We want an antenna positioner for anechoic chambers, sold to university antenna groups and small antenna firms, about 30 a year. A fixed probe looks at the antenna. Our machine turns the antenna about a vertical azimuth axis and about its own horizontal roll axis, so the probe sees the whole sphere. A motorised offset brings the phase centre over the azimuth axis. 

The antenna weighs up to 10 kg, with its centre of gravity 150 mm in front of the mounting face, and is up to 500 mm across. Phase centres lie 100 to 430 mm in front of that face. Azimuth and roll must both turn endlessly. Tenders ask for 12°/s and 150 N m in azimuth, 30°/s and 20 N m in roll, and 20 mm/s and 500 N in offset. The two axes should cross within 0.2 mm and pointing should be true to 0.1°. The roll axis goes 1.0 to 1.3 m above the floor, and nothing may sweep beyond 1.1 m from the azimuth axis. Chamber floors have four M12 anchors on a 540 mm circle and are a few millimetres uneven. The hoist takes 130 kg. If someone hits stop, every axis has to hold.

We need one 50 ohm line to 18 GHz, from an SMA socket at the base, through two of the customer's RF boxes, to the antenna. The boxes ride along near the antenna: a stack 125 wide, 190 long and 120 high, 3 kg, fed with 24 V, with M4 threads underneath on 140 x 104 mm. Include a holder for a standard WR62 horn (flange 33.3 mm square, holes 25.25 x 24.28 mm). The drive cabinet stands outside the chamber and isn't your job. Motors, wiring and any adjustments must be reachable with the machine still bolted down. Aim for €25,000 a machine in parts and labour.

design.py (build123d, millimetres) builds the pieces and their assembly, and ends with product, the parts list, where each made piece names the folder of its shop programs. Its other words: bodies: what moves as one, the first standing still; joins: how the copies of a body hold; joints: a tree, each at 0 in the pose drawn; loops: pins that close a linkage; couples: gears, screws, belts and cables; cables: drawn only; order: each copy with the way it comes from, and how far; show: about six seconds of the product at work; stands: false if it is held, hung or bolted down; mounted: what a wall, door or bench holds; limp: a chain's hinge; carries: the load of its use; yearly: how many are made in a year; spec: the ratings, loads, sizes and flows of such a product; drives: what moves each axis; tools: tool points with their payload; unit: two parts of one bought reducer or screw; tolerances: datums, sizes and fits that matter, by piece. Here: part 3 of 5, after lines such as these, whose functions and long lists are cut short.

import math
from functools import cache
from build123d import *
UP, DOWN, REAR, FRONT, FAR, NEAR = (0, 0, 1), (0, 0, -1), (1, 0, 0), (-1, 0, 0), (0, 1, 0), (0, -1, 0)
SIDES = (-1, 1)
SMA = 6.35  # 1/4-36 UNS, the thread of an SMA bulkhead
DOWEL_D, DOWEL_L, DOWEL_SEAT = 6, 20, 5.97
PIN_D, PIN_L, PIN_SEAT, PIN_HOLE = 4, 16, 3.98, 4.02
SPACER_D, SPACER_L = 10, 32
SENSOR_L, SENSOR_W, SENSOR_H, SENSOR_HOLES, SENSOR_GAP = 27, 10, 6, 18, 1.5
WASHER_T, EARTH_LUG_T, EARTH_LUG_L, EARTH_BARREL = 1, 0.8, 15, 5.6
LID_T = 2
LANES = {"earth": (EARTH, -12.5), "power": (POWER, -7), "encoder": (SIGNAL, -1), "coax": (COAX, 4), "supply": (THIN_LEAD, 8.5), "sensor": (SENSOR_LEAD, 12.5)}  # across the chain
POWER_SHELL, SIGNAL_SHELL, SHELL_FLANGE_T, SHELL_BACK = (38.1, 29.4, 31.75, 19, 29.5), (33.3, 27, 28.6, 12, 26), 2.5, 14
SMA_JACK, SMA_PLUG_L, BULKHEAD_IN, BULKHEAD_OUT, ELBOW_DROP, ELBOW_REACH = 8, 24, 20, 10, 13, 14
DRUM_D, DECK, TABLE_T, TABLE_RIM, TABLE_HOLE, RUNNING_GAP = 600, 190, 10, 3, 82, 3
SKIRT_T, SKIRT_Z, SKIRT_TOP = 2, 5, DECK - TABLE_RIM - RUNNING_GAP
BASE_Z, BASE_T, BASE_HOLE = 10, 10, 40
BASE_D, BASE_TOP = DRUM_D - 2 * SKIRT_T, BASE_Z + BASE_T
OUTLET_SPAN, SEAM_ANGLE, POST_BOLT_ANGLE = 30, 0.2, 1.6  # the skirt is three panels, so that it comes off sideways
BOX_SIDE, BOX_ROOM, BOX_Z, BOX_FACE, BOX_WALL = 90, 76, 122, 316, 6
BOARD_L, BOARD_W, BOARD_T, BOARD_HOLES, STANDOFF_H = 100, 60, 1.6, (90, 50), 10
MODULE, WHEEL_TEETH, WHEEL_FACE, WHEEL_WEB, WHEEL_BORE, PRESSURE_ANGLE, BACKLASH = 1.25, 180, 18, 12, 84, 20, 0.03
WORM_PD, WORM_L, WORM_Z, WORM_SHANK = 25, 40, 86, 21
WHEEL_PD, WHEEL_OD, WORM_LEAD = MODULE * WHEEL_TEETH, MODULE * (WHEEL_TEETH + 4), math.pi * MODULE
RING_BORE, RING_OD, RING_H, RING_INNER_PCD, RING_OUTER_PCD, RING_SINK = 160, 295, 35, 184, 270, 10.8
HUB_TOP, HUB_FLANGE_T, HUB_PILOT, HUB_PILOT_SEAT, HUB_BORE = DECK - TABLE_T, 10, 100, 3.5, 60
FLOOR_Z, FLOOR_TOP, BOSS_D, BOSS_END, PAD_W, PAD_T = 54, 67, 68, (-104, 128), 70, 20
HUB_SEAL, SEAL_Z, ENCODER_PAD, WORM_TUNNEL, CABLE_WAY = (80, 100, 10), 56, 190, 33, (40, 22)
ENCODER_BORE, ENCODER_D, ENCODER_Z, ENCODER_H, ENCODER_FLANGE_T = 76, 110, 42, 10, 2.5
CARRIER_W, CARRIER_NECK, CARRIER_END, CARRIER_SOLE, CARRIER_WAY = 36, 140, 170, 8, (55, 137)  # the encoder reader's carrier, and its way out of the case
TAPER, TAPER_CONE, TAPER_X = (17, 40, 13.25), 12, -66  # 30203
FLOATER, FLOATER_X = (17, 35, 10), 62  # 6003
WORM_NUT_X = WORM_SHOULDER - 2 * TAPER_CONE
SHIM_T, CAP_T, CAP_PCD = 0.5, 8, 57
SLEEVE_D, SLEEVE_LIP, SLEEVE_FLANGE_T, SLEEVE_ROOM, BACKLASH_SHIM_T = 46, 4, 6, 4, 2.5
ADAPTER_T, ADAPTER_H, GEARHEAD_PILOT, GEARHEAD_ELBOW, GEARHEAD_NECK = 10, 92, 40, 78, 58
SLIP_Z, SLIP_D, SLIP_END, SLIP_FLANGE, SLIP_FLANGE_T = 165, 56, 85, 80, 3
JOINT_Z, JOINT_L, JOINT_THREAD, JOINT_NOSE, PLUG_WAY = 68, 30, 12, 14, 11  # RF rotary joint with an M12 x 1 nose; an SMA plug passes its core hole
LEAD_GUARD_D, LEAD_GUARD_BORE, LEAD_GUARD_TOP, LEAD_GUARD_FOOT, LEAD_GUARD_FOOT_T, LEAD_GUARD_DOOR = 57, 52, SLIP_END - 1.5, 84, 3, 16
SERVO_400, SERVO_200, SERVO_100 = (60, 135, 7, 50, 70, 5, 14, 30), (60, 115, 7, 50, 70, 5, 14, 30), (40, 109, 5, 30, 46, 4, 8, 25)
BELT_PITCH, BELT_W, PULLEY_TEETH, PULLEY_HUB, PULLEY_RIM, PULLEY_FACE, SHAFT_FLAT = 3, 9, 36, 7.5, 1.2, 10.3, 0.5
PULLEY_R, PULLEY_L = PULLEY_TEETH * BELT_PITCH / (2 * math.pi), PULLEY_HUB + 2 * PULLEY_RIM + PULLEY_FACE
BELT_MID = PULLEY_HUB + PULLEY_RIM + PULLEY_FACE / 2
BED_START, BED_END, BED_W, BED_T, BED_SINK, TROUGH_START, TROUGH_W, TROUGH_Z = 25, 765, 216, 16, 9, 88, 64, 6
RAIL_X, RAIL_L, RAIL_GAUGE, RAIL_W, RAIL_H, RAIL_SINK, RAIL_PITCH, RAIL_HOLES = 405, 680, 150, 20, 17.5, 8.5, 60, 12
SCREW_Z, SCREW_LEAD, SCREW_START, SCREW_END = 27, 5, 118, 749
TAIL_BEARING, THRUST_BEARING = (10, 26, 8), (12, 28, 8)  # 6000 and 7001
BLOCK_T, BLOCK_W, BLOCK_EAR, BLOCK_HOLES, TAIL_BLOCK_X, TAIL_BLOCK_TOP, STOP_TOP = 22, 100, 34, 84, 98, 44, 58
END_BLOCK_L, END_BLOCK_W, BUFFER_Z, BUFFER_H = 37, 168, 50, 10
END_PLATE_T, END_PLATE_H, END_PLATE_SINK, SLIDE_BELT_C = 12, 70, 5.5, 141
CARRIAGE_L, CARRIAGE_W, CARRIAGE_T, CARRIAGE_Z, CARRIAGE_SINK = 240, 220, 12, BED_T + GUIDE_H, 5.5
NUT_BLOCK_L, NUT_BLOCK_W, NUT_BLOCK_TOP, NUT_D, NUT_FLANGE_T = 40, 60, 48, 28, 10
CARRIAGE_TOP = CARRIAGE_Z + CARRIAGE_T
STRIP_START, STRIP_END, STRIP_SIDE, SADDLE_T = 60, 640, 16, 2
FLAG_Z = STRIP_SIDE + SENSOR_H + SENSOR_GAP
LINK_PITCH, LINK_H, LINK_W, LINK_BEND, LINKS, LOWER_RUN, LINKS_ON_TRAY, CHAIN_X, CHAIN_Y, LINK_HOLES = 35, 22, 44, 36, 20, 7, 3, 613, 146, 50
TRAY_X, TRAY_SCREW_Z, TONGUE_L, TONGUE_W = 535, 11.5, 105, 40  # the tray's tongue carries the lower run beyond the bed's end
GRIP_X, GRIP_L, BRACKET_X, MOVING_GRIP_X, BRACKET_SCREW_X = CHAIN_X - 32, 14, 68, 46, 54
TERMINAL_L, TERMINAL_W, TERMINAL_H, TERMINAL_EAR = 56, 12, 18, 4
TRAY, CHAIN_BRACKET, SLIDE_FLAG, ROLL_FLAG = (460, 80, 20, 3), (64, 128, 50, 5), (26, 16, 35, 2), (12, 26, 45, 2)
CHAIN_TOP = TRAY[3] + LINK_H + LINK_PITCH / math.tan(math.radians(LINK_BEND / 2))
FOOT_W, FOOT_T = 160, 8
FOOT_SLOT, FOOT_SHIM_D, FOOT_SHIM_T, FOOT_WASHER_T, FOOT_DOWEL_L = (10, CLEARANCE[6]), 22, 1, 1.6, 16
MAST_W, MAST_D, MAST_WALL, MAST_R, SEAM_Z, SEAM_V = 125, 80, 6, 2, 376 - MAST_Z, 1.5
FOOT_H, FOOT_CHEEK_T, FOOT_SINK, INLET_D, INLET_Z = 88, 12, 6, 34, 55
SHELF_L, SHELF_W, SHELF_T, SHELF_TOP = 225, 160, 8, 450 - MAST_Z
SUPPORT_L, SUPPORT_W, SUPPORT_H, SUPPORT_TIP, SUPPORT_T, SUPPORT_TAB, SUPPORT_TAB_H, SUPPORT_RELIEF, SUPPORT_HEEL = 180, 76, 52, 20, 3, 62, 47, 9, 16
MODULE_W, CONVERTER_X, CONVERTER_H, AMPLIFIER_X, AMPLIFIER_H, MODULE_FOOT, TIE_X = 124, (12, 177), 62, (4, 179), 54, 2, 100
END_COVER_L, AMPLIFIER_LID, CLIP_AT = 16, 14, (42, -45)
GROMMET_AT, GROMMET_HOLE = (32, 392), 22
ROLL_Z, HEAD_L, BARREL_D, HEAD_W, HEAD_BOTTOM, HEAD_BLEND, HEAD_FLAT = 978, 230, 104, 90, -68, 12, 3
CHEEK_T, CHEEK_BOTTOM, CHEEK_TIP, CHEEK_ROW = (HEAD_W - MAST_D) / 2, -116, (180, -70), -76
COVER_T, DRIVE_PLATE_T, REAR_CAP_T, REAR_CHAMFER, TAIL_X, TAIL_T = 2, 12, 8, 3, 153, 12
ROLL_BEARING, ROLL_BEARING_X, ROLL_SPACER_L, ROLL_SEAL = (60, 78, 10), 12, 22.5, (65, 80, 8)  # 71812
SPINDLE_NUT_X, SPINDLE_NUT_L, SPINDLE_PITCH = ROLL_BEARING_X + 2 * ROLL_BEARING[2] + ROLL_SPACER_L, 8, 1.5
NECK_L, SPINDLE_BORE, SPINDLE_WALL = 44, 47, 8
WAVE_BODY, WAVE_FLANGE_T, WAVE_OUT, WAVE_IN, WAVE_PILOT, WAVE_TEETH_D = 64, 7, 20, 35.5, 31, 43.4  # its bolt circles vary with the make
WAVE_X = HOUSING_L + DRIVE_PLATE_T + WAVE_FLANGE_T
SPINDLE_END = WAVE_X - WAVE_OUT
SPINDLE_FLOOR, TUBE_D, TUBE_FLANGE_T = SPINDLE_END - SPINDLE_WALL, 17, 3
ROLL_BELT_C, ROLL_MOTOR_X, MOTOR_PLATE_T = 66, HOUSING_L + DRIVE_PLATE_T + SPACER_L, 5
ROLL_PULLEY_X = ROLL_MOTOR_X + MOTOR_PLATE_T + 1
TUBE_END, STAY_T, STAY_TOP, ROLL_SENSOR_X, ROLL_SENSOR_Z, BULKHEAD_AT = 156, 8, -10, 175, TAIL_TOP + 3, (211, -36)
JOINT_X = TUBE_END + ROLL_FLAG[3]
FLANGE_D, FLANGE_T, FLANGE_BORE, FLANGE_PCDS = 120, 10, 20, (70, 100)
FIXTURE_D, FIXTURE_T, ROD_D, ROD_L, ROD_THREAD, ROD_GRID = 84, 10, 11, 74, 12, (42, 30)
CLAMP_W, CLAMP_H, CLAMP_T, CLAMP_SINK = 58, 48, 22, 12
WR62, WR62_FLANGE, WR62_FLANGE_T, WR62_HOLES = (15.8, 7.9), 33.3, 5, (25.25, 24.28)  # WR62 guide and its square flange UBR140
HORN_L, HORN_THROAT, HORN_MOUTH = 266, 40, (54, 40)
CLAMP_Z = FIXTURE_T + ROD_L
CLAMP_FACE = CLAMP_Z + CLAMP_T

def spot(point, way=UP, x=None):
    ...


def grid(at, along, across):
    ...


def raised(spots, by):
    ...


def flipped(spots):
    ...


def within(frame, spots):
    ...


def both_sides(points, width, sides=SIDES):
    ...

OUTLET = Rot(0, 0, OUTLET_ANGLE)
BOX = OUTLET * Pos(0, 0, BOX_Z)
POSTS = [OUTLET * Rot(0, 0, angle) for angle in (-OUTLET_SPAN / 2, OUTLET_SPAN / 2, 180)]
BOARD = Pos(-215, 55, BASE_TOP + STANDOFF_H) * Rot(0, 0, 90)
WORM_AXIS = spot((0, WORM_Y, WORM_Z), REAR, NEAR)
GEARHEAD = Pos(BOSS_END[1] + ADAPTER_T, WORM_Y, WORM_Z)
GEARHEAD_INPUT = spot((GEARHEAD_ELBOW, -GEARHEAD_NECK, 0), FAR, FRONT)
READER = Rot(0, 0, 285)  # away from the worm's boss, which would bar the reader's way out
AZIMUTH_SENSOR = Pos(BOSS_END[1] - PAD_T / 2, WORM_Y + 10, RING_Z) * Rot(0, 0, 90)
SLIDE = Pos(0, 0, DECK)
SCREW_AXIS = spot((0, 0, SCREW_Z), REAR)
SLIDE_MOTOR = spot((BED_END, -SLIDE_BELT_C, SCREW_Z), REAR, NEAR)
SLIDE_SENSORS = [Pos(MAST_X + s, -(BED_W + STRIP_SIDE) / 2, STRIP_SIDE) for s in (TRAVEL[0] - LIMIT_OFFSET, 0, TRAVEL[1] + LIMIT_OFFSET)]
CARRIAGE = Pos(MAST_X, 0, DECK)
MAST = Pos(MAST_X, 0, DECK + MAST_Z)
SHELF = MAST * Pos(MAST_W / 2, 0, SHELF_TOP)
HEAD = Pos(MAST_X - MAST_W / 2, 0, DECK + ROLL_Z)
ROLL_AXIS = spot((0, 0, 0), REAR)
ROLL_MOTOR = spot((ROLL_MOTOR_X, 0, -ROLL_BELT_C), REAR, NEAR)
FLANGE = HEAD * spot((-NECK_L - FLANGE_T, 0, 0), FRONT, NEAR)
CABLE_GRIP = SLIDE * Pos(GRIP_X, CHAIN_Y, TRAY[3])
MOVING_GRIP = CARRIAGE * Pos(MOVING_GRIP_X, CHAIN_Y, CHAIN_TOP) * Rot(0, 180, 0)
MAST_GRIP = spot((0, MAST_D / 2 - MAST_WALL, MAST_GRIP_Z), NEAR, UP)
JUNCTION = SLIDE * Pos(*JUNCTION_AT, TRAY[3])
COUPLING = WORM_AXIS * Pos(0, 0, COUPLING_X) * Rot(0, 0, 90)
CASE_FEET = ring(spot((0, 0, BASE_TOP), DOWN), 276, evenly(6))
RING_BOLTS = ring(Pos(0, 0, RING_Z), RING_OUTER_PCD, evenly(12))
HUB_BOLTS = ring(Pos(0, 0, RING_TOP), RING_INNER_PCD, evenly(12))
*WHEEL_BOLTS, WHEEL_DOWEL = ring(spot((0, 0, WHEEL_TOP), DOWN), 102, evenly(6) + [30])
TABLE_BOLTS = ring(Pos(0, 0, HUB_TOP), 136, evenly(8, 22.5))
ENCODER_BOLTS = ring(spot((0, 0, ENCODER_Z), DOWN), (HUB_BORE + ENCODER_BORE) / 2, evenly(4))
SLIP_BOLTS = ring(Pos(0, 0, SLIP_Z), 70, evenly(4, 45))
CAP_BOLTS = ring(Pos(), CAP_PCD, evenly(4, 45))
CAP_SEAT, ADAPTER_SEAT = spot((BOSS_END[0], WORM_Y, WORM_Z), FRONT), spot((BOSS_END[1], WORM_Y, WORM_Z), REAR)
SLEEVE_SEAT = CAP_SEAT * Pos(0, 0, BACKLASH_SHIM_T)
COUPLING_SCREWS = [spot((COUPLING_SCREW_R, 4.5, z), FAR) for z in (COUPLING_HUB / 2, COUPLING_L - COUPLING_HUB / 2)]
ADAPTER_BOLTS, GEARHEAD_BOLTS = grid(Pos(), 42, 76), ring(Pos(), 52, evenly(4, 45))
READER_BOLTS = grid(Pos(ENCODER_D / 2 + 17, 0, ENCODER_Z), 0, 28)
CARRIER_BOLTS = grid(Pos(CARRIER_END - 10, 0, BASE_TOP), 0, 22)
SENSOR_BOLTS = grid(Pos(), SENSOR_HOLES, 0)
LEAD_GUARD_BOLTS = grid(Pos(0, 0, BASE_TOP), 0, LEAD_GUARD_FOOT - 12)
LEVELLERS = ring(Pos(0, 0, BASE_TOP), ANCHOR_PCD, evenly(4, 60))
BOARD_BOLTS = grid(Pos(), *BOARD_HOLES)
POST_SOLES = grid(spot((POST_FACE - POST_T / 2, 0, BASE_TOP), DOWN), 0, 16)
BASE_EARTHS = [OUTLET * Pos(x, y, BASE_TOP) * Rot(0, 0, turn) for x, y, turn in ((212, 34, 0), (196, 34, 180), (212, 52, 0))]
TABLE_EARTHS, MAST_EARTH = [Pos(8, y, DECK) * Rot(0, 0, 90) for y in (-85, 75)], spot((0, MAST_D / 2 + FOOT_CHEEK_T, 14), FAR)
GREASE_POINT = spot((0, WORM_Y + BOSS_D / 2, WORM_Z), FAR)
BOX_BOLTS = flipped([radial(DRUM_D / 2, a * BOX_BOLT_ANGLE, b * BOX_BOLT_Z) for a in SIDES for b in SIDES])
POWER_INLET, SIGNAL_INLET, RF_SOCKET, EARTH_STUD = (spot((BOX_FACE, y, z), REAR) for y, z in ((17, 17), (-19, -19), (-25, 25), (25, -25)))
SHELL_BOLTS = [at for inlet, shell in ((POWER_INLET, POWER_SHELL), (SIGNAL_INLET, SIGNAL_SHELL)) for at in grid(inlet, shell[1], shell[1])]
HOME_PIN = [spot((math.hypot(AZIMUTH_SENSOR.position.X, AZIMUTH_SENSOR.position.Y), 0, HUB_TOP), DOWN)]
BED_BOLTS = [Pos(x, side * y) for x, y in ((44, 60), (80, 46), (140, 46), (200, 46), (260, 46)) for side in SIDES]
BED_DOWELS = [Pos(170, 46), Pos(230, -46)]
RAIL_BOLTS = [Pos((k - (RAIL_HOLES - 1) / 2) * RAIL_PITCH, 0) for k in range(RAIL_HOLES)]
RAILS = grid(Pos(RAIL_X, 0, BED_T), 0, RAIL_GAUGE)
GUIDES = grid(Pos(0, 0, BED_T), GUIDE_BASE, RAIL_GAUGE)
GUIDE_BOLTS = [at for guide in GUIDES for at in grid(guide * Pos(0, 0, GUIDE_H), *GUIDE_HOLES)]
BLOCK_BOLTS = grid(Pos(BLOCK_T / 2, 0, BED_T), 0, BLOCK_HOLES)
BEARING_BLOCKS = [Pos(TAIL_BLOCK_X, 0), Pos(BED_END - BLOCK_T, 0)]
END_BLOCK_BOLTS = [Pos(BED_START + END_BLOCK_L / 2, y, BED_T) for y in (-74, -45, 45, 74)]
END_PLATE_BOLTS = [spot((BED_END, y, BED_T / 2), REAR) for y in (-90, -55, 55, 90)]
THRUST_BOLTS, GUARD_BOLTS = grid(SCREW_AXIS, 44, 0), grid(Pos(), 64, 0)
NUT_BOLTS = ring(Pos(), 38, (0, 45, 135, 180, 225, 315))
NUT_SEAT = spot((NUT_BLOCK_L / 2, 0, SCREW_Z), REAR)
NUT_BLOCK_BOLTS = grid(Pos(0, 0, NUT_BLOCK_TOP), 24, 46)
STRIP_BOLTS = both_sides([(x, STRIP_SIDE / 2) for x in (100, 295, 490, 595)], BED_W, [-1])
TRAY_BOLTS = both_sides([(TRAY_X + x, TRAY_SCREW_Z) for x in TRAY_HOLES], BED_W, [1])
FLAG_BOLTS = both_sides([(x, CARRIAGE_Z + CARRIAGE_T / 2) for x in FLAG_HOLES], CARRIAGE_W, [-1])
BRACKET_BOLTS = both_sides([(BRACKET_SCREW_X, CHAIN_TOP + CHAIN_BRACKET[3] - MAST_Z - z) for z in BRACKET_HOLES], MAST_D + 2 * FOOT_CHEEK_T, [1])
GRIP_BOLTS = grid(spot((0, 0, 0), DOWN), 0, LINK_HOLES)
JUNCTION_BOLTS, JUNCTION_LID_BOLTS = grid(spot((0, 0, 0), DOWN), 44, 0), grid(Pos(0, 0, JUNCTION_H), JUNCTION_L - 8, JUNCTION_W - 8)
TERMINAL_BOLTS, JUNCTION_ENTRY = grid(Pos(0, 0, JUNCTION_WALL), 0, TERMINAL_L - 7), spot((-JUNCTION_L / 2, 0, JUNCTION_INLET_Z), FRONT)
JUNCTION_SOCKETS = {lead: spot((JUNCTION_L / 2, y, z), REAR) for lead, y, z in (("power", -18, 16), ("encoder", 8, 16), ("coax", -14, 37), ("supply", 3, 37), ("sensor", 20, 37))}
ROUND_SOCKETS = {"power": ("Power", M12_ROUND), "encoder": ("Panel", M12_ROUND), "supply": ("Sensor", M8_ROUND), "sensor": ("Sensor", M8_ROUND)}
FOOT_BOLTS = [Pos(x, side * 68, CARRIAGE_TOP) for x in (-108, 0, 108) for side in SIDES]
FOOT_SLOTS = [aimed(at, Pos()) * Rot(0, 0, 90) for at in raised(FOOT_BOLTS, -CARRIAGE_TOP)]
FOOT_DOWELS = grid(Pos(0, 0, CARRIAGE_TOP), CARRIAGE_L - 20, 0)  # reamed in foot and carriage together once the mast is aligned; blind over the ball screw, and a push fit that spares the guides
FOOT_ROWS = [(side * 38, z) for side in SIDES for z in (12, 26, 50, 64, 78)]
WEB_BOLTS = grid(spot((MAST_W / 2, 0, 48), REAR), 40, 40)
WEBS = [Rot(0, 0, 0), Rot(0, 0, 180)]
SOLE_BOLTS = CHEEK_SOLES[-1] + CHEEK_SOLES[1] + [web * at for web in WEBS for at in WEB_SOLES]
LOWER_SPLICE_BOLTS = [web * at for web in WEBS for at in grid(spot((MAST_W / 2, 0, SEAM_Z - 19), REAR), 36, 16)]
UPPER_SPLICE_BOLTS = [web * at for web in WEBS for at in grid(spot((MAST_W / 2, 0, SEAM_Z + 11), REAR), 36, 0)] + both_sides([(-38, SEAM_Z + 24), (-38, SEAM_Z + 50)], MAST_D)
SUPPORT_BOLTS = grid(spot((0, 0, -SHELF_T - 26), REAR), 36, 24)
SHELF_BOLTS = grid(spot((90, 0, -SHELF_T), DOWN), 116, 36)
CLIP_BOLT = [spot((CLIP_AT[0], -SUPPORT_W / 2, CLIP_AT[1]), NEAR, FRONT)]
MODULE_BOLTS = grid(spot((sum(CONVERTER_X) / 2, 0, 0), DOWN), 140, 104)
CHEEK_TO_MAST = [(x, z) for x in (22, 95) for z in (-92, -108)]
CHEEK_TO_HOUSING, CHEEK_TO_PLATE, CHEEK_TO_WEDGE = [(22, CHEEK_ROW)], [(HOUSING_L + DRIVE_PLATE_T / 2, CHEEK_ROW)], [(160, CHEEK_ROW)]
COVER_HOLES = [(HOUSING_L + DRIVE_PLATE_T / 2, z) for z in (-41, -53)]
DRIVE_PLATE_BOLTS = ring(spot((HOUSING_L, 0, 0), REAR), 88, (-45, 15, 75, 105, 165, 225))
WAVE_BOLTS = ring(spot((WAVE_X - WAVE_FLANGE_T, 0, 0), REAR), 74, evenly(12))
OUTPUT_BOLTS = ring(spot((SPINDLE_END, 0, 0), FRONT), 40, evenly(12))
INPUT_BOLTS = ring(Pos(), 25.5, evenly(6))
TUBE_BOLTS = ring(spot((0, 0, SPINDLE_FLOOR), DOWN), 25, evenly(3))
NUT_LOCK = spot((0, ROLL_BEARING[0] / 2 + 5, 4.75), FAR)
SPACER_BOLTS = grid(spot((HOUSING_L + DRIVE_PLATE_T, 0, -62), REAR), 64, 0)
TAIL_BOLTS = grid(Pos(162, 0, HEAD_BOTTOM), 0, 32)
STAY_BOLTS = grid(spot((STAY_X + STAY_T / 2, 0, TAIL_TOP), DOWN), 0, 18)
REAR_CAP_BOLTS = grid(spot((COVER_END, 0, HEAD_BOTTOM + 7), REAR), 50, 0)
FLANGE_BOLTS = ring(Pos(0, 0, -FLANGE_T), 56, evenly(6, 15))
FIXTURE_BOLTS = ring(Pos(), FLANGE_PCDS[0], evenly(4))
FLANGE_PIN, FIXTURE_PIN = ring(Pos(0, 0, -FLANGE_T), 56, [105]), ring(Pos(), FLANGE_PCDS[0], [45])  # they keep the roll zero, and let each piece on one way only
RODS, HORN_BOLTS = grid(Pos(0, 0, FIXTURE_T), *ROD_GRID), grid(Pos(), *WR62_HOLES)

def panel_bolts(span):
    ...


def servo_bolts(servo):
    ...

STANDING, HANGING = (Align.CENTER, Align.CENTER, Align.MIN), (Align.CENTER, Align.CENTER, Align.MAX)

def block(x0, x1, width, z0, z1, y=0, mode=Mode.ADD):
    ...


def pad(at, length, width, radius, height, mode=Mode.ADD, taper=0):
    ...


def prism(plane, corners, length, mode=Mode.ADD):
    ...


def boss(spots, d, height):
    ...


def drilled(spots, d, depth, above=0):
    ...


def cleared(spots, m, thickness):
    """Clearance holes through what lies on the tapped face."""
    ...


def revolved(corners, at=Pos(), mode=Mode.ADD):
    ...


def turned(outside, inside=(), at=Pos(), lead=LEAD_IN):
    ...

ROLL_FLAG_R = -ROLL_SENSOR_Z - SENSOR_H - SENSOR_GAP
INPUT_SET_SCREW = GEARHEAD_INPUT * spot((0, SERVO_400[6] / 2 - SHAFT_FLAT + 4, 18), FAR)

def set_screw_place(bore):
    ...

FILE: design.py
def make_belt(centres):
    def along(s, h):  # the point s along the pitch line and h outside it
        half, s = divmod(s, centres + math.pi * PULLEY_R)
        turn = max(s - centres, 0) / PULLEY_R
        x, y = min(s, centres) + (PULLEY_R + h) * math.sin(turn), (PULLEY_R + h) * math.cos(turn)
        return (centres - x, -y) if half else (x, y)

    tooth = [(-1.05, -0.36), (-0.5, -1.53), (0.5, -1.53), (1.05, -0.36)]
    with BuildPart() as belt:
        with BuildSketch():
            SlotCenterPoint((centres / 2, 0), (centres, 0), 2 * PULLEY_R + 1.6)
        extrude(amount=BELT_W / 2, both=True)
        prism(Plane.XY.offset(-BELT_W / 2), [along((k + 0.5) * BELT_PITCH + s, h) for k in range(PULLEY_TEETH + 2 * centres // BELT_PITCH) for s, h in tooth], BELT_W, Mode.SUBTRACT)
    return belt.part


LINK_BOLTS = grid(spot((LINK_PITCH / 2, 0, -LINK_H / 2), DOWN), 0, LINK_HOLES)


def make_chain_link(end=False):
    r = LINK_H / 2
    with BuildPart() as link:
        block(r + 1, LINK_PITCH - r - 1, LINK_HOLES + 10 if end else LINK_W, -r, r)
        block(0, LINK_PITCH, LINK_W - 12, 3 - r, r - 3, mode=Mode.SUBTRACT)
        for side in SIDES:
            block(0, r + 1, 3, -r, r, side * (LINK_W / 2 - 4.5))
            boss(both_sides([(0, 0)], LINK_W - 12, [side]), LINK_H, 3)
            boss(both_sides([(0, 0)], LINK_W - 6, [side]), 8, 3)
            block(LINK_PITCH - r - 1, LINK_PITCH, 2.8, -r, r, side * (LINK_W / 2 - 1.4))
            boss(both_sides([(LINK_PITCH, 0)], LINK_W - 5.6, [side]), LINK_H, 2.8)
        drilled(both_sides([(LINK_PITCH, 0)], LINK_W), 8.2, 2.8)
        if end:
            drilled(LINK_BOLTS, 4, 13)
    return link.part


def make_cable_clamp():  # its rubber insert grips each lead in a bore of its own
    with BuildPart() as clamp:
        pad(Pos(), GRIP_L, LINK_HOLES + 10, 3, LINK_H)
        for d, lane in LANES.values():
            drilled([spot((GRIP_L / 2, lane, LINK_H / 2), REAR)], d, GRIP_L)
        drilled(GRIP_BOLTS, 4, 13)
    return clamp.part


def make_grommet(hole, wall, bore):
    with BuildPart() as grommet:
        turned([(hole + 4, -wall - 2, -wall), (hole, -wall, 0), (hole + 5, 0, 2)], [(bore, -wall - 2, 2)], lead=0.8)
    return grommet.part


def make_cable_saddle():
    middle = spot((-5, 3.5, 12.5), REAR)
    with BuildPart() as saddle:
        pad(middle, 22, 25, 3, 10)
        pad(middle, 22 - 2 * SADDLE_T, 25 - 2 * SADDLE_T, 1, 10, Mode.SUBTRACT)
        cleared([Pos()], 4, SADDLE_T)
        block(-5, 5, 8, 20, 25, mode=Mode.SUBTRACT)  # the leads and the key go in here
    return saddle.part


def make_earth_lug():
    with BuildPart() as lug:
        boss([Pos()], 9.5, EARTH_LUG_T)
        block(0, EARTH_LUG_L - 6, 4, 0, EARTH_LUG_T)
        pad(spot((EARTH_LUG_L, 0, EARTH_BARREL / 2), FRONT), EARTH_BARREL, EARTH_BARREL, 1.8, 8)
        drilled([Pos(0, 0, EARTH_LUG_T)], 5.3, EARTH_LUG_T)
    return lug.part


CONVERTER_PLUGS = both_sides([(x, 24) for x in (30, 52, 74, 150)], MODULE_W, [-1])
AMPLIFIER_PLUGS = [spot((AMPLIFIER_X[1], 20, CONVERTER_H + 14), REAR), *both_sides([(116, CONVERTER_H + 14)], MODULE_W, [-1])]
PLUG_L = 12


def make_converter():
    with BuildPart() as module:
        pad(spot((CONVERTER_X[0], 0, (CONVERTER_H + MODULE_FOOT) / 2), REAR), MODULE_W, CONVERTER_H - MODULE_FOOT, 3, CONVERTER_X[1] - CONVERTER_X[0])
        boss(flipped(MODULE_BOLTS), 12, MODULE_FOOT)
        drilled(MODULE_BOLTS, 4, 10)
        boss(CONVERTER_PLUGS, 10, PLUG_L)
    return module.part


def make_converter_cover():
    with BuildPart() as cover:
        pad(spot((CONVERTER_X[1], 0, (CONVERTER_H + MODULE_FOOT) / 2), REAR), MODULE_W, CONVERTER_H - MODULE_FOOT, 3, END_COVER_L)
        chamfer(cover.faces().sort_by(Axis.X)[-1].edges(), 1.5)
        pad(spot((CONVERTER_X[1], 0, (CONVERTER_H + MODULE_FOOT) / 2), REAR), MODULE_W - 4, CONVERTER_H - MODULE_FOOT - 4, 1, END_COVER_L - 2, Mode.SUBTRACT)
    return cover.part


def make_amplifier():
    seam, length = Pos(sum(AMPLIFIER_X) / 2, 0, CONVERTER_H + AMPLIFIER_H - AMPLIFIER_LID), AMPLIFIER_X[1] - AMPLIFIER_X[0]
    with BuildPart() as module:
        block(*AMPLIFIER_X, MODULE_W, CONVERTER_H, CONVERTER_H + AMPLIFIER_H)
        fillet(module.edges(), 3)
        pad(seam, length + 2, MODULE_W + 2, 3, 1, Mode.SUBTRACT)  # the lid's seam
        pad(seam, length - 2, MODULE_W - 2, 2, 1)
        boss(AMPLIFIER_PLUGS, 8, PLUG_L)
        drilled(both_sides([(24, CONVERTER_H + 22)], MODULE_W, [-1]), 8, 8)
    return module.part


def make_cable_tie():
    height = CONVERTER_H + AMPLIFIER_H - MODULE_FOOT
    middle = spot((TIE_X - 2.5, 0, MODULE_FOOT + height / 2), REAR)
    with BuildPart() as tie:
        pad(middle, MODULE_W + 2.6, height + 2.6, 4.3, 5)
        block(TIE_X - 4, TIE_X + 4, 6, CONVERTER_H - 4, CONVERTER_H + 4, -MODULE_W / 2 - 3)
        pad(middle, MODULE_W, height, 3, 5, Mode.SUBTRACT)
    return tie.part


def make_reducer_housing():
    with BuildPart() as case:
        turned([(WAVE_BODY - 0.02, SPINDLE_END + 1, WAVE_X - WAVE_FLANGE_T), (84, WAVE_X - WAVE_FLANGE_T, WAVE_X), (WAVE_BODY, WAVE_X, WAVE_X + 28.5)],
               [(56, SPINDLE_END + 1, WAVE_X - 2), (24.2, WAVE_X - 2, WAVE_X + 28.5)], ROLL_AXIS)
        turned([(WAVE_TEETH_D - 0.2, SPINDLE_END + 8, WAVE_X - 1)], [(42.2, SPINDLE_END + 8, WAVE_X - 1)], ROLL_AXIS, 0.1)  # flexspline, without its teeth
        revolved([(0, WAVE_X + 9.9), (21.1, WAVE_X + 9.9), (21.1, WAVE_X + 18.1), (0, WAVE_X + 18.1)], ROLL_AXIS, Mode.SUBTRACT)
        cleared(WAVE_BOLTS, 3, WAVE_FLANGE_T)
    return case.part


def make_reducer_output():
    with BuildPart() as output:
        turned([(WAVE_PILOT - 0.02, SPINDLE_END - 1.5, SPINDLE_END), (54, SPINDLE_END, WAVE_X - 4)], [(24.4, SPINDLE_END - 1.5, SPINDLE_END + 7), (WAVE_TEETH_D, SPINDLE_END + 7, WAVE_X - 4)], ROLL_AXIS, 0.3)
        drilled(OUTPUT_BOLTS, 3, 6)
    return output.part


REDUCER_INPUT_BOLTS = within(ROLL_AXIS * Pos(0, 0, WAVE_X + WAVE_IN), INPUT_BOLTS)


def make_reducer_input():
    start, end = SPINDLE_END + 8, WAVE_X + WAVE_IN
    with BuildPart() as shaft:
        turned([(42, start, start + 7), (24, start + 7, WAVE_X + 10), (42, WAVE_X + 10, WAVE_X + 18), (24, WAVE_X + 18, WAVE_X + 29), (31.98, WAVE_X + 29, end)], [(19, start, end)], ROLL_AXIS)
        drilled(REDUCER_INPUT_BOLTS, 3, 5.5)
    return shaft.part


def make_horn():
    with BuildPart() as horn:
        pad(Pos(), WR62_FLANGE, WR62_FLANGE, 3, WR62_FLANGE_T)
        for wall, mode in ((2, Mode.ADD), (0, Mode.SUBTRACT)):
            Box(WR62[0] + wall, WR62[1] + wall, HORN_THROAT, align=STANDING, mode=mode)
            with BuildSketch(Plane.XY.offset(HORN_THROAT)):
                Rectangle(WR62[0] + wall, WR62[1] + wall)
            with BuildSketch(Plane.XY.offset(HORN_L)):
                Rectangle(HORN_MOUTH[0] + wall - 2, HORN_MOUTH[1] + wall - 2)
            loft(mode=mode)
        cleared(HORN_BOLTS, 4, WR62_FLANGE_T)
    return horn.part


FEED_PLUG = spot((0, 6, -30), FAR)


def make_feed_adapter():
    with BuildPart() as adapter:
        pad(Pos(), WR62_FLANGE, WR62_FLANGE, 3, WR62_FLANGE_T)
        block(-10, 10, 12, -38, 0)
        block(-WR62[0] / 2, WR62[0] / 2, WR62[1], -35, WR62_FLANGE_T, mode=Mode.SUBTRACT)
        boss([FEED_PLUG], SMA, SMA_JACK)
        cleared(HORN_BOLTS, 4, WR62_FLANGE_T)
    return adapter.part


def make_feed_plug():
    with BuildPart() as plug:
        turned([(9, 0, 12), (7, 12, SMA_PLUG_L)], [(SMA, 0, SMA_JACK + 1)], lead=0.3)
    return plug.part


def make_elbow_plug():
    with BuildPart() as plug:
        turned([(9, 0, ELBOW_DROP - 4)], lead=0.3)
        block(-4, 4, 8, ELBOW_DROP - 4, ELBOW_DROP + 3.5)
        boss([spot((0, 0, ELBOW_DROP), REAR)], 5.5, ELBOW_REACH)
        drilled(flipped([Pos()]), SMA, SMA_JACK)
    return plug.part


# The cable chain rolls as the carriage moves: its bend travels half as far.
def chain_bends(offset):
    first = LOWER_RUN + offset / 2 / LINK_PITCH
    return [LINK_BEND * max(0, min(k + 1, first + 180 / LINK_BEND) - max(k, first)) for k in range(LINKS)]


def chain_pose(offset):
    return {f"chain {k}": chain_bends(offset)[k] - chain_bends(0)[k] for k in range(LINKS_ON_TRAY, LINKS - 1) if k not in (LOWER_RUN + 1, LOWER_RUN + 6)}


def link_body(k):  # links that never leave the tray count as part of the turntable
    return "turntable" if k < LINKS_ON_TRAY else "carriage" if k == LINKS - 1 else f"chain link {k}"


CHAIN = [SLIDE * Pos(CHAIN_X, CHAIN_Y, TRAY[3] + LINK_H / 2)]
for bend in chain_bends(0)[1:]:
    CHAIN.append(CHAIN[-1] * Pos(LINK_PITCH, 0) * Rot(0, -bend, 0))

# Where each copy stands, what it moves with, and when it is fitted
places, bodies = {}, {"base": []}


def copy(piece, body, at):
    places.setdefault(piece, []).append(at)
    name = f"{piece}-{len(places[piece])}"
    bodies.setdefault(body, []).append(name)
    return name


def xyz(vector):
    return [round(v, 4) for v in Vector(vector)]


def point(frame, *local):
    return xyz((frame * Pos(*local)).position)


def heading(frame, way=UP):
    return xyz((frame * Pos(*way)).position - frame.position)


def unit(parts, at, way, travel=60):
    return [{"put": [copy(piece, body, at) for piece, body in parts], "from": way, "travel": travel}]


def fit(piece, body, at, way, travel=60):
    return unit([(piece, body)], at, way, travel)


def bearing(name, outer, inner, at, way, travel=90):
    return unit([(f"{name} outer ring", outer), (f"{name} inner ring", inner)], at, way, travel)


def several(piece, body, spots, travel=50):
    """Copies that each go in along their own axis."""
    steps = {}
    for at in spots:
        steps.setdefault(tuple(heading(at)), []).append(copy(piece, body, at))
    return [{"put": names, "from": way, "travel": travel} for way, names in steps.items()]


def screws(size, body, frame, spots, grip):
    return several(size, body, raised(within(frame, spots), grip), int(size.split("x")[-1]) + 25)


def screws_on_washers(size, body, frame, spots, grip):
    return several("Washer M5", body, raised(within(frame, spots), grip)) + screws(size, body, frame, spots, grip + WASHER_T)


def earthed(body, spots):
    return several("Earth lug", body, spots) + screws("Cap screw M5x10", body, Pos(), spots, EARTH_LUG_T)


def aside(name, steps, way, travel):
    return [{"group": name, "steps": steps}, {"put": [f"@{name}"], "from": way, "travel": travel}]


def wrapped(names, how="wound"):
    return [{"put": names, "in_place": how}]


def pulley_on(bore, body, at):
    return fit(f"Pulley bore {bore}", body, at, REAR) + screws("Set screw M4x6", body, at, [set_screw_place(bore)], 0)


def outer_plug(bulkhead):
    return bulkhead * Pos(0, 0, 3)


def inner_plug(bulkhead):
    return bulkhead * Pos(0, 0, 6.5 - BULKHEAD_IN) * Rot(180, 0, 0)


def joint_plugs(joint, turn):
    """The straight plug on a rotary joint's rotor, and the elbow on its stator."""
    return joint * Pos(0, 0, JOINT_NOSE + 0.5), joint * Pos(0, 0, -JOINT_L - 1) * Rot(0, 0, turn) * Rot(180, 0, 0)


def rotary_joint(name, fixed, turning, at, plugs, way):
    """Both short leads are torqued on to it on the bench, before it is screwed in."""
    return aside(name, unit([("Rotary joint stator", fixed), ("Rotary joint rotor", turning)], at, way) + several("Feed plug", turning, plugs[:1]) + several("Elbow plug", fixed, plugs[1:]), way, 60)


FLOOR = Pos()
SCREW = SLIDE * SCREW_AXIS
ROLL = HEAD * ROLL_AXIS
LOWER_JOINT, UPPER_JOINT = OUTLET * Pos(0, 0, JOINT_Z), HEAD * spot((JOINT_X, 0, 0), FRONT, UP)
LOWER_PLUGS, UPPER_PLUGS = joint_plugs(LOWER_JOINT, 0), joint_plugs(UPPER_JOINT, -90)
ROLL_SENSOR = HEAD * Pos(ROLL_SENSOR_X, 0, ROLL_SENSOR_Z) * Rot(0, 0, 90)
BULKHEAD, FIXTURE_BULKHEAD, JUNCTION_BULKHEAD = HEAD * spot((*BULKHEAD_AT, HEAD_BOTTOM), DOWN), FLANGE * Pos(0, 0, FIXTURE_T), JUNCTION * JUNCTION_SOCKETS["coax"]
BOX_EARTH = BOX * EARTH_STUD * Pos(0, 0, -BOX_WALL) * Rot(0, 0, 135) * Rot(180, 0, 0)

azimuth_steps = [
    *fit("Gear case", "base", FLOOR, UP),
    *several("Grease nipple", "base", [GREASE_POINT]),
    *fit("Hub seal", "base", Pos(0, 0, SEAL_Z), UP, 100),
    *aside("hub", [
        *fit("Hub", "turntable", FLOOR, UP),
        *bearing("Main bearing", "base", "turntable", FLOOR, DOWN, 140),
        *screws("Countersunk screw M10x25", "turntable", FLOOR, HUB_BOLTS, HUB_FLANGE_T),
        *several("Dowel", "turntable", raised([WHEEL_DOWEL], 1.5 - DOWEL_L / 2)),
        *fit("Worm wheel", "turntable", Pos(0, 0, WORM_Z), DOWN),
        *screws("Cap screw M8x25", "turntable", FLOOR, WHEEL_BOLTS, WHEEL_WEB)], UP, 120),
    *screws("Cap screw M10x40", "base", FLOOR, RING_BOLTS, RING_H - RING_SINK),
    *fit("Worm sleeve", "base", SLEEVE_SEAT, FRONT),
    {**fit("Backlash shim", "base", CAP_SEAT * Rot(0, 0, 180), FAR)[0], "turn": {"at": xyz(CAP_SEAT.position), "axis": REAR, "angle": 180}},
    *fit("Backlash shim", "base", CAP_SEAT, FAR),
    {"group": "worm", "steps": [
        *fit("Worm", "worm", WORM_AXIS, FRONT),
        *bearing("Worm taper bearing", "base", "worm", WORM_AXIS * Pos(0, 0, TAPER_X) * Rot(180, 0, 0), FRONT),
        *bearing("Worm taper bearing", "base", "worm", WORM_AXIS * Pos(0, 0, TAPER_X - 2 * TAPER[2]), FRONT),
        *fit("Worm lock nut", "worm", WORM_AXIS * Pos(0, 0, WORM_NUT_X) * Rot(180, 0, 0), FRONT)]},
    {"put": ["@worm"], "path": [[-14 * WORM_LEAD, 0, 0], [-160, 0, 0]], "lead": WORM_LEAD, "at": xyz(WORM_AXIS.position)},
    *fit("Worm shim", "base", SLEEVE_SEAT * Pos(0, 0, SLEEVE_FLANGE_T), FRONT),
    *fit("Worm cap", "base", SLEEVE_SEAT * Pos(0, 0, SLEEVE_FLANGE_T + SHIM_T), FRONT),
    *screws("Cap screw M5x30", "base", SLEEVE_SEAT, CAP_BOLTS, SLEEVE_FLANGE_T + SHIM_T + CAP_T),
    *bearing("Worm floating bearing", "base", "worm", WORM_AXIS * Pos(0, 0, FLOATER_X), REAR),
    *fit("Bellows coupling", "worm", COUPLING, REAR),
    *aside("azimuth motor", [
        *unit([("Gearhead case", "base"), ("Gearhead output", "worm"), ("Gearhead input", "azimuth rotor")], GEARHEAD, REAR),
        *fit("Gearhead plate", "base", ADAPTER_SEAT, FRONT),
        *screws("Cap screw M5x12", "base", ADAPTER_SEAT, flipped(GEARHEAD_BOLTS), -5.5),
        *unit([("Azimuth servo", "base"), ("Azimuth servo rotor", "azimuth rotor")], GEARHEAD * GEARHEAD_INPUT, NEAR),
        *screws("Cap screw M5x16", "base", GEARHEAD * GEARHEAD_INPUT, flipped(servo_bolts(SERVO_400)), SERVO_400[2]),
        *screws("Set screw M4x4", "azimuth rotor", GEARHEAD, [INPUT_SET_SCREW], 0)], REAR, 60),
    *screws("Cap screw M6x20", "base", ADAPTER_SEAT, ADAPTER_BOLTS, ADAPTER_T),
    *several("Cap screw M4x12", "worm", within(COUPLING, COUPLING_SCREWS)),
    *fit("Encoder ring", "turntable", FLOOR, DOWN),
    *screws("Countersunk screw M3x10", "turntable", FLOOR, ENCODER_BOLTS, ENCODER_FLANGE_T),
    *aside("base plate", [
        *fit("Base plate", "base", FLOOR, UP),
        *fit("Lead guard", "base", OUTLET, UP),
        *screws("Cap screw M5x12", "base", OUTLET, LEAD_GUARD_BOLTS, LEAD_GUARD_FOOT_T),
        *several("Skirt post", "base", POSTS),
        *screws("Countersunk screw M6x20", "base", FLOOR, [post * at for post in POSTS for at in POST_SOLES], BASE_T),
        *earthed("base", BASE_EARTHS),
        {"put": [copy("Levelling foot", "base", at) for at in raised(LEVELLERS, -BASE_TOP)], "from": DOWN, "travel": 50},
        *several("Levelling lock nut", "base", LEVELLERS)], DOWN, 80),
    *screws("Countersunk screw M8x25", "base", FLOOR, CASE_FEET, BASE_T),
    *aside("encoder reader", [
        *fit("Reader carrier", "base", READER, UP),
        *fit("Encoder reader", "base", READER, UP),
        *screws("Cap screw M3x20", "base", READER, READER_BOLTS, FLOOR_Z - ENCODER_Z)], heading(READER, REAR), 240),
    *screws_on_washers("Cap screw M5x16", "base", READER, CARRIER_BOLTS, CARRIER_SOLE),
    *fit("Proximity sensor", "base", AZIMUTH_SENSOR, UP),
    *screws("Countersunk screw M3x10", "base", AZIMUTH_SENSOR, SENSOR_BOLTS, SENSOR_H),
    *several("Board standoff", "base", raised(within(BOARD, BOARD_BOLTS), -STANDOFF_H)),
    *fit("Sensor board", "base", BOARD, UP),
    *screws("Cap screw M3x8", "base", BOARD, BOARD_BOLTS, BOARD_T),
    *aside("outlet", [
        *fit("Outlet panel", "base", OUTLET, UP),
        *fit("Connector box", "base", BOX, heading(BOX, REAR)),
        *screws("Button screw M4x10", "base", BOX, BOX_BOLTS, SKIRT_T),
        *several("Power receptacle", "base", [BOX * POWER_INLET]),
        *several("Signal receptacle", "base", [BOX * SIGNAL_INLET]),
        *screws("Cap screw M3x8", "base", BOX, SHELL_BOLTS, SHELL_FLANGE_T),
        *several("Earth stud", "base", [BOX * EARTH_STUD]),
        *several("Earth lug", "base", [BOX_EARTH]),
        *several("Nut M5", "base", [BOX_EARTH * Pos(0, 0, EARTH_LUG_T), BOX * EARTH_STUD * Pos(0, 0, 3)]),
        *several("SMA bulkhead", "base", [BOX * RF_SOCKET]),
        *several("Feed plug", "base", [inner_plug(BOX * RF_SOCKET)])], heading(OUTLET, REAR), 40),
    *screws("Button screw M5x10", "base", OUTLET, panel_bolts(OUTLET_SPAN), SKIRT_T),
    *aside("turntable", [
        *fit("Turntable", "turntable", FLOOR, UP),
        *several("Spacer", "turntable", HOME_PIN),
        *screws_on_washers("Cap screw M5x40", "turntable", FLOOR, HOME_PIN, SPACER_L)], UP, 60),
    *screws("Countersunk screw M8x25", "turntable", FLOOR, TABLE_BOLTS, TABLE_T),
    *earthed("turntable", TABLE_EARTHS),
]

slide_steps = [
    *several("Dowel", "turntable", raised(within(SLIDE, BED_DOWELS), 1 - TABLE_T)),
    *fit("Slide bed", "turntable", SLIDE, UP),
    *screws("Cap screw M8x16", "turntable", SLIDE, BED_BOLTS, BED_T - BED_SINK),
    *several("Guide rail", "turntable", within(SLIDE, RAILS)),
    *screws("Cap screw M5x20", "turntable", SLIDE, [rail * at for rail in RAILS for at in RAIL_BOLTS], RAIL_H - RAIL_SINK),
    *[step for at in GUIDES for step in fit("Guide block", "carriage", CARRIAGE * at, REAR, 420)],
    *aside("ball screw", [
        {"put": [copy("Ball screw", "ball screw", SCREW), copy("Ball nut", "carriage", CARRIAGE * NUT_SEAT)]},
        *fit("Nut housing", "carriage", CARRIAGE, FRONT, 400),
        *screws("Cap screw M5x20", "carriage", CARRIAGE * NUT_SEAT, NUT_BOLTS, NUT_FLANGE_T),
        *fit("Thrust block", "turntable", SLIDE * BEARING_BLOCKS[1], REAR, 70),
        *fit("Thrust shim", "turntable", SCREW * Pos(0, 0, SCREW_END - SHIM_T), REAR),
        *bearing("Screw thrust bearing", "turntable", "ball screw", SCREW * Pos(0, 0, SCREW_END), REAR),
        *bearing("Screw thrust bearing", "turntable", "ball screw", SCREW * Pos(0, 0, SCREW_END + THRUST_BEARING[2]), REAR),
        *fit("Screw lock nut", "ball screw", SCREW * Pos(0, 0, BED_END), REAR),
        *bearing("Screw tail bearing", "turntable", "ball screw", SCREW * Pos(0, 0, SCREW_START - TAIL_BEARING[2]), FRONT),
        *fit("Circlip", "ball screw", SCREW * Pos(0, 0, SCREW_START - TAIL_BEARING[2] - 1.05), FRONT),
        *fit("Tail block", "turntable", SLIDE * BEARING_BLOCKS[0], FRONT)], UP, 70),
    *screws("Cap screw M5x30", "turntable", SLIDE, [place * at for place in BEARING_BLOCKS for at in BLOCK_BOLTS], BLOCK_EAR - BED_T),
    *fit("End block", "turntable", SLIDE, UP),
    *screws("Cap screw M5x25", "turntable", SLIDE, END_BLOCK_BOLTS, BLOCK_EAR - BED_T - 6),
    *several("Buffer", "turntable", within(SLIDE, [spot((BED_START + END_BLOCK_L, 0, BUFFER_Z), REAR), spot((BED_END - BLOCK_T, 0, BUFFER_Z), FRONT)])),
    *fit("End plate", "turntable", SLIDE, REAR),
    *screws("Cap screw M5x20", "turntable", SLIDE, END_PLATE_BOLTS + raised(THRUST_BOLTS, BED_END), END_PLATE_T - END_PLATE_SINK),
    *unit([("Slide servo", "turntable"), ("Slide servo rotor", "slide rotor")], SLIDE * SLIDE_MOTOR, FRONT, 40),
    *screws_on_washers("Cap screw M5x25", "turntable", SLIDE * SLIDE_MOTOR, servo_bolts(SERVO_200), END_PLATE_T),
    *several("Nut M5", "turntable", raised(flipped(within(SLIDE * SLIDE_MOTOR, servo_bolts(SERVO_200))), SERVO_200[2]), 120),
    *pulley_on(10, "ball screw", SCREW * Pos(0, 0, BED_END + END_PLATE_T + 1)),
    *pulley_on(14, "slide rotor", SLIDE * SLIDE_MOTOR * Pos(0, 0, END_PLATE_T + 1)),
    *wrapped([copy("Slide belt", "turntable", SCREW * Pos(-SLIDE_BELT_C, 0, BED_END + END_PLATE_T + 1 + BELT_MID))]),
    *fit("Carriage plate", "carriage", CARRIAGE, UP),
    *screws("Cap screw M5x12", "carriage", CARRIAGE, GUIDE_BOLTS, CARRIAGE_T - CARRIAGE_SINK),
    *screws("Cap screw M5x16", "carriage", CARRIAGE, NUT_BLOCK_BOLTS, CARRIAGE_TOP - NUT_BLOCK_TOP - CARRIAGE_SINK),
    *fit("Sensor rail", "turntable", SLIDE, NEAR),
    *screws("Cap screw M4x25", "turntable", SLIDE, STRIP_BOLTS[-1:], STRIP_SIDE),
    *several("Cable saddle", "turntable", raised(within(SLIDE, STRIP_BOLTS[:-1]), STRIP_SIDE)),
    *screws("Cap screw M4x25", "turntable", SLIDE, STRIP_BOLTS[:-1], STRIP_SIDE + SADDLE_T),
    *several("Proximity sensor", "turntable", within(SLIDE, SLIDE_SENSORS)),
    *screws("Countersunk screw M3x12", "turntable", SLIDE, [sensor * at for sensor in SLIDE_SENSORS for at in SENSOR_BOLTS], SENSOR_H),
    *fit("Slide flag", "carriage", CARRIAGE * Pos(0, -CARRIAGE_W / 2, FLAG_Z) * Rot(0, 0, 180), NEAR),
    *screws("Button screw M4x10", "carriage", CARRIAGE, FLAG_BOLTS, SLIDE_FLAG[3]),
    *fit("Chain tray", "turntable", SLIDE * Pos(TRAY_X, BED_W / 2), FAR),
    *screws("Button screw M4x10", "turntable", SLIDE, TRAY_BOLTS, TRAY[3]),
    *fit("Cable clamp", "turntable", CABLE_GRIP, UP),
    *screws("Button screw M4x12", "turntable", CABLE_GRIP, GRIP_BOLTS, TRAY[3]),
    *aside("junction box", [
        *fit("Junction box", "turntable", JUNCTION, UP),
        *several("Box grommet", "turntable", [JUNCTION * JUNCTION_ENTRY]),
        *[step for lead, (kind, _) in ROUND_SOCKETS.items() for step in several(f"{kind} socket", "turntable", [JUNCTION * JUNCTION_SOCKETS[lead]])],
        *several("SMA bulkhead", "turntable", [JUNCTION_BULKHEAD]),
        *fit("Terminal strip", "turntable", JUNCTION, UP),
        *screws("Cap screw M3x8", "turntable", JUNCTION, TERMINAL_BOLTS, TERMINAL_EAR),
        {"put": [copy("Feed plug", "turntable", inner_plug(JUNCTION_BULKHEAD))], "path": [[-10, 0, 0], [0, 0, 30]]}], UP, 60),
    *screws("Button screw M4x8", "turntable", JUNCTION, JUNCTION_BOLTS, TRAY[3]),
    *[step for lead, (kind, _) in ROUND_SOCKETS.items() for step in several(f"{kind} plug", "turntable", [JUNCTION * JUNCTION_SOCKETS[lead]], 30)],
    *several("Feed plug", "turntable", [outer_plug(JUNCTION_BULKHEAD)], 30),
    *aside("slip ring", [  # it goes in, and comes out for service, from above
        *unit([("Slip ring stator", "base"), ("Slip ring rotor", "turntable")], OUTLET, UP),
        *rotary_joint("lower joint", "base", "turntable", LOWER_JOINT, LOWER_PLUGS, DOWN)], UP, 240),
    *screws("Cap screw M4x10", "turntable", OUTLET, SLIP_BOLTS, SLIP_FLANGE_T),
    *several("Table grommet", "turntable", [SLIDE], 70),
    *fit("Junction lid", "turntable", JUNCTION, UP),
    *screws("Cap screw M3x8", "turntable", JUNCTION, JUNCTION_LID_BOLTS, LID_T),
]

mast_steps = [
    *several("Foot shim", "carriage", within(CARRIAGE, FOOT_BOLTS)),
    *aside("mast foot", [
        *fit("Lower mast", "carriage", MAST, UP),
        *[step for web in WEBS for step in fit("Foot web", "carriage", MAST * web, heading(web, REAR))],
        *fit("Near foot cheek", "carriage", MAST, NEAR),
        *fit("Far foot cheek", "carriage", MAST, FAR),
        *screws("Cap screw M5x12", "carriage", MAST, both_sides(FOOT_ROWS, MAST_D) + [web * at for web in WEBS for at in WEB_BOLTS], FOOT_CHEEK_T - FOOT_SINK),
        *fit("Foot plate", "carriage", MAST, DOWN),
        *screws("Countersunk screw M6x20", "carriage", MAST, SOLE_BOLTS, FOOT_T)], UP, 60),
    *several("Washer M6", "carriage", within(MAST, FOOT_SLOTS)),
    *screws("Cap screw M6x20", "carriage", MAST, FOOT_SLOTS, FOOT_WASHER_T),
    *several("Inlet grommet", "carriage", within(MAST, both_sides([(0, INLET_Z)], MAST_D + 2 * FOOT_CHEEK_T, [1]))),
    *earthed("carriage", [MAST * MAST_EARTH]),
    *fit("Chain bracket", "carriage", CARRIAGE * Pos(BRACKET_X, MAST_D / 2 + FOOT_CHEEK_T, CHAIN_TOP + CHAIN_BRACKET[3]) * Rot(0, 180, 0), FAR),
    *screws("Cap screw M5x16", "carriage", MAST, BRACKET_BOLTS, CHAIN_BRACKET[3]),
    *[step for k, at in enumerate(CHAIN) for step in wrapped([copy("Chain link" if 0 < k < LINKS - 1 else "Chain end link", link_body(k), at)], "opened")],
    *screws("Button screw M4x12", "turntable", CHAIN[0], LINK_BOLTS, TRAY[3]),
    *screws("Button screw M4x16", "carriage", CHAIN[-1], LINK_BOLTS, CHAIN_BRACKET[3]),
    *fit("Cable clamp", "carriage", MOVING_GRIP, FAR, 80),
    *screws("Button screw M4x16", "carriage", MOVING_GRIP, GRIP_BOLTS, CHAIN_BRACKET[3]),
    *fit("Mast splice", "carriage", MAST, UP),
    *screws("Countersunk screw M5x16", "carriage", MAST, LOWER_SPLICE_BOLTS, 0),
    *fit("Upper mast", "carriage", MAST, UP, 80),
    *screws("Countersunk screw M5x16", "carriage", MAST, UPPER_SPLICE_BOLTS, 0),
    *fit("Cable clamp", "carriage", MAST * MAST_GRIP, UP, 180),
    *screws("Countersunk screw M4x16", "carriage", MAST * MAST_GRIP, GRIP_BOLTS, MAST_WALL),
    *several("Grommet", "carriage", within(MAST, both_sides([GROMMET_AT], MAST_D, [-1]))),
    *fit("Shelf support", "carriage", SHELF, REAR),
    *screws("Cap screw M5x20", "carriage", SHELF, SUPPORT_BOLTS, SUPPORT_T),
    *fit("Shelf", "carriage", SHELF, UP),
    *screws("Button screw M5x10", "carriage", SHELF, SHELF_BOLTS, SUPPORT_T),
    *unit([("Converter module", "carriage"), ("Converter end cover", "carriage")], SHELF, UP),
    *screws("Cap screw M4x16", "carriage", SHELF, MODULE_BOLTS, SHELF_T),
    *fit("Amplifier module", "carriage", SHELF, UP),
    *wrapped([copy("Cable tie", "carriage", SHELF)], "tied"),
    *several("Cable saddle", "carriage", within(SHELF, CLIP_BOLT)),
    *screws("Button screw M4x10", "carriage", SHELF, CLIP_BOLT, SADDLE_T),
    *several("Nut M4", "carriage", raised(flipped(within(SHELF, CLIP_BOLT)), SUPPORT_T), 30),
]

head_steps = [
    *aside("roll head", [
        *fit("Spindle housing", "carriage", HEAD, UP),
        *bearing("Roll bearing", "carriage", "spindle", ROLL * Pos(0, 0, ROLL_BEARING_X), REAR),
        *fit("Outer spacer", "carriage", ROLL * Pos(0, 0, ROLL_BEARING_X + ROLL_BEARING[2]), REAR, 80),
        *fit("Inner spacer", "spindle", ROLL * Pos(0, 0, ROLL_BEARING_X + ROLL_BEARING[2]), REAR, 80),
        *bearing("Roll bearing", "carriage", "spindle", ROLL * Pos(0, 0, SPINDLE_NUT_X - ROLL_BEARING[2]), REAR),
        *fit("Spindle seal", "carriage", ROLL * Pos(0, 0, 1), FRONT),
        *fit("Spindle", "spindle", ROLL, FRONT, 100),
        *fit("Spindle nut", "spindle", ROLL * Pos(0, 0, SPINDLE_NUT_X), REAR),
        *several("Nut locking screw", "spindle", [ROLL * Pos(0, 0, SPINDLE_NUT_X) * NUT_LOCK]),
        *fit("Outer spacer", "carriage", ROLL * Pos(0, 0, SPINDLE_NUT_X), REAR),
        *fit("Roll shim", "carriage", ROLL * Pos(0, 0, SPINDLE_NUT_X + ROLL_SPACER_L), REAR),
        *fit("Coax tube", "spindle", ROLL, FRONT, 210),
        *screws("Cap screw M3x8", "spindle", ROLL, TUBE_BOLTS, TUBE_FLANGE_T),
        *fit("Drive plate", "carriage", HEAD, REAR, 100),
        *screws("Cap screw M4x16", "carriage", HEAD, DRIVE_PLATE_BOLTS, DRIVE_PLATE_T - 4.5),
        *unit([("Reducer housing", "carriage"), ("Reducer output", "spindle"), ("Wave generator", "wave generator")], HEAD, REAR, 100),
        # The reducer's input is turned while both rings of screws are tightened, so that the teeth centre it within its pilots' play.
        *screws("Cap screw M3x12", "carriage", HEAD, WAVE_BOLTS, WAVE_FLANGE_T),
        *screws("Cap screw M3x12", "spindle", HEAD, OUTPUT_BOLTS, SPINDLE_WALL),
        *fit("Reducer pulley", "wave generator", ROLL * Pos(0, 0, ROLL_PULLEY_X), REAR),
        *screws("Cap screw M3x20", "wave generator", ROLL, INPUT_BOLTS, ROLL_PULLEY_X + PULLEY_L),
        *several("Spacer", "carriage", within(HEAD, SPACER_BOLTS)),
        *aside("roll motor", [
            *unit([("Roll servo", "carriage"), ("Roll servo rotor", "roll rotor")], HEAD * ROLL_MOTOR, FRONT),
            *fit("Motor plate", "carriage", HEAD, REAR),
            *screws("Cap screw M4x10", "carriage", HEAD * ROLL_MOTOR, flipped(servo_bolts(SERVO_100)), SERVO_100[2]),
            *pulley_on(8, "roll rotor", HEAD * ROLL_MOTOR * Pos(0, 0, ROLL_PULLEY_X - ROLL_MOTOR_X))], REAR, 140),
        *screws_on_washers("Cap screw M5x45", "carriage", HEAD, SPACER_BOLTS, SPACER_L + MOTOR_PLATE_T),
        *wrapped([copy("Roll belt", "carriage", HEAD * spot((ROLL_PULLEY_X + BELT_MID, 0, 0), REAR, DOWN))]),
        *fit("Roll flag", "spindle", HEAD * Pos(TUBE_END, 0, -ROLL_FLAG_R) * Rot(0, 0, -90), REAR),
        *rotary_joint("upper joint", "carriage", "spindle", UPPER_JOINT, UPPER_PLUGS, REAR)], UP, 60),
    *fit("Near head cheek", "carriage", HEAD, NEAR),
    *fit("Far head cheek", "carriage", HEAD, FAR),
    *screws("Countersunk screw M5x12", "carriage", HEAD, both_sides(CHEEK_TO_MAST, MAST_D), CHEEK_T),
    *fit("Bracket wedge", "carriage", HEAD, REAR),
    *screws("Countersunk screw M5x16", "carriage", HEAD, both_sides(CHEEK_TO_HOUSING + CHEEK_TO_PLATE + CHEEK_TO_WEDGE, MAST_D), CHEEK_T),
    *aside("tail", [
        *fit("Tail plate", "carriage", HEAD, UP),
        *fit("Joint stay", "carriage", HEAD, UP),
        *screws("Countersunk screw M4x20", "carriage", HEAD, STAY_BOLTS, TAIL_T),
        *fit("Proximity sensor", "carriage", ROLL_SENSOR, UP),
        *screws("Countersunk screw M3x12", "carriage", ROLL_SENSOR, SENSOR_BOLTS, SENSOR_H),
        *several("SMA bulkhead", "carriage", [BULKHEAD]),
        *several("Feed plug", "carriage", [inner_plug(BULKHEAD), outer_plug(BULKHEAD)])], REAR, 60),
    *screws("Cap screw M4x16", "carriage", HEAD, TAIL_BOLTS, TAIL_T - 4.5),
    *fit("Head cover", "carriage", HEAD, REAR, 240),
    *screws("Button screw M4x8", "carriage", HEAD, both_sides(COVER_HOLES, HEAD_W), 0),
    *fit("Rear cap", "carriage", HEAD, REAR),
    *screws("Button screw M4x16", "carriage", HEAD, REAR_CAP_BOLTS, REAR_CAP_T),
    *several("Flange dowel", "spindle", raised(within(FLANGE, FLANGE_PIN), 0.5 - PIN_L / 2)),
    *aside("flange", [
        *fit("Roll flange", "spindle", FLANGE, FRONT),
        *several("Flange dowel", "spindle", raised(within(FLANGE, FIXTURE_PIN), 0.5 - FLANGE_T))], FRONT, 60),
    *screws("Countersunk screw M4x16", "spindle", FLANGE, FLANGE_BOLTS, FLANGE_T),
    # The mast's foot is shimmed and turned until the roll axis passes within 0.15 of the azimuth axis at both ends of the slide, and then dowelled.
    # Its inner shims are left 0.3 thinner than the outer ones, against the lean of bed and turntable with the slide out.
    *several("Foot dowel", "carriage", raised(within(MAST, FOOT_DOWELS), -CARRIAGE_TOP - FOOT_DOWEL_L)),
    *aside("fixture", [
        *fit("Fixture base", "spindle", FLANGE, FRONT),
        *several("SMA bulkhead", "spindle", [FIXTURE_BULKHEAD]),
        *several("Feed plug", "spindle", [inner_plug(FIXTURE_BULKHEAD), outer_plug(FIXTURE_BULKHEAD)]),
        *several("Fixture rod", "spindle", within(FLANGE, RODS)),
        *screws("Countersunk screw M4x20", "spindle", FLANGE, flipped(RODS), FIXTURE_T)], FRONT, 40),
    *screws("Cap screw M6x20", "spindle", FLANGE, FIXTURE_BOLTS, FIXTURE_T),
    *fit("Antenna clamp", "spindle", FLANGE * Pos(0, 0, CLAMP_Z), FRONT),
    *screws("Cap screw M4x20", "spindle", FLANGE, RODS, ROD_L + CLAMP_T - CLAMP_SINK),
    *fit("Feed adapter", "spindle", FLANGE * Pos(0, 0, CLAMP_FACE), FRONT),
    *fit("Feed plug", "spindle", FLANGE * Pos(0, 0, CLAMP_FACE) * FEED_PLUG, UP),
    *fit("Horn antenna", "spindle", FLANGE * Pos(0, 0, CLAMP_FACE + WR62_FLANGE_T), FRONT),
    *screws("Cap screw M4x20", "spindle", FLANGE, HORN_BOLTS, CLAMP_FACE + 2 * WR62_FLANGE_T),
]
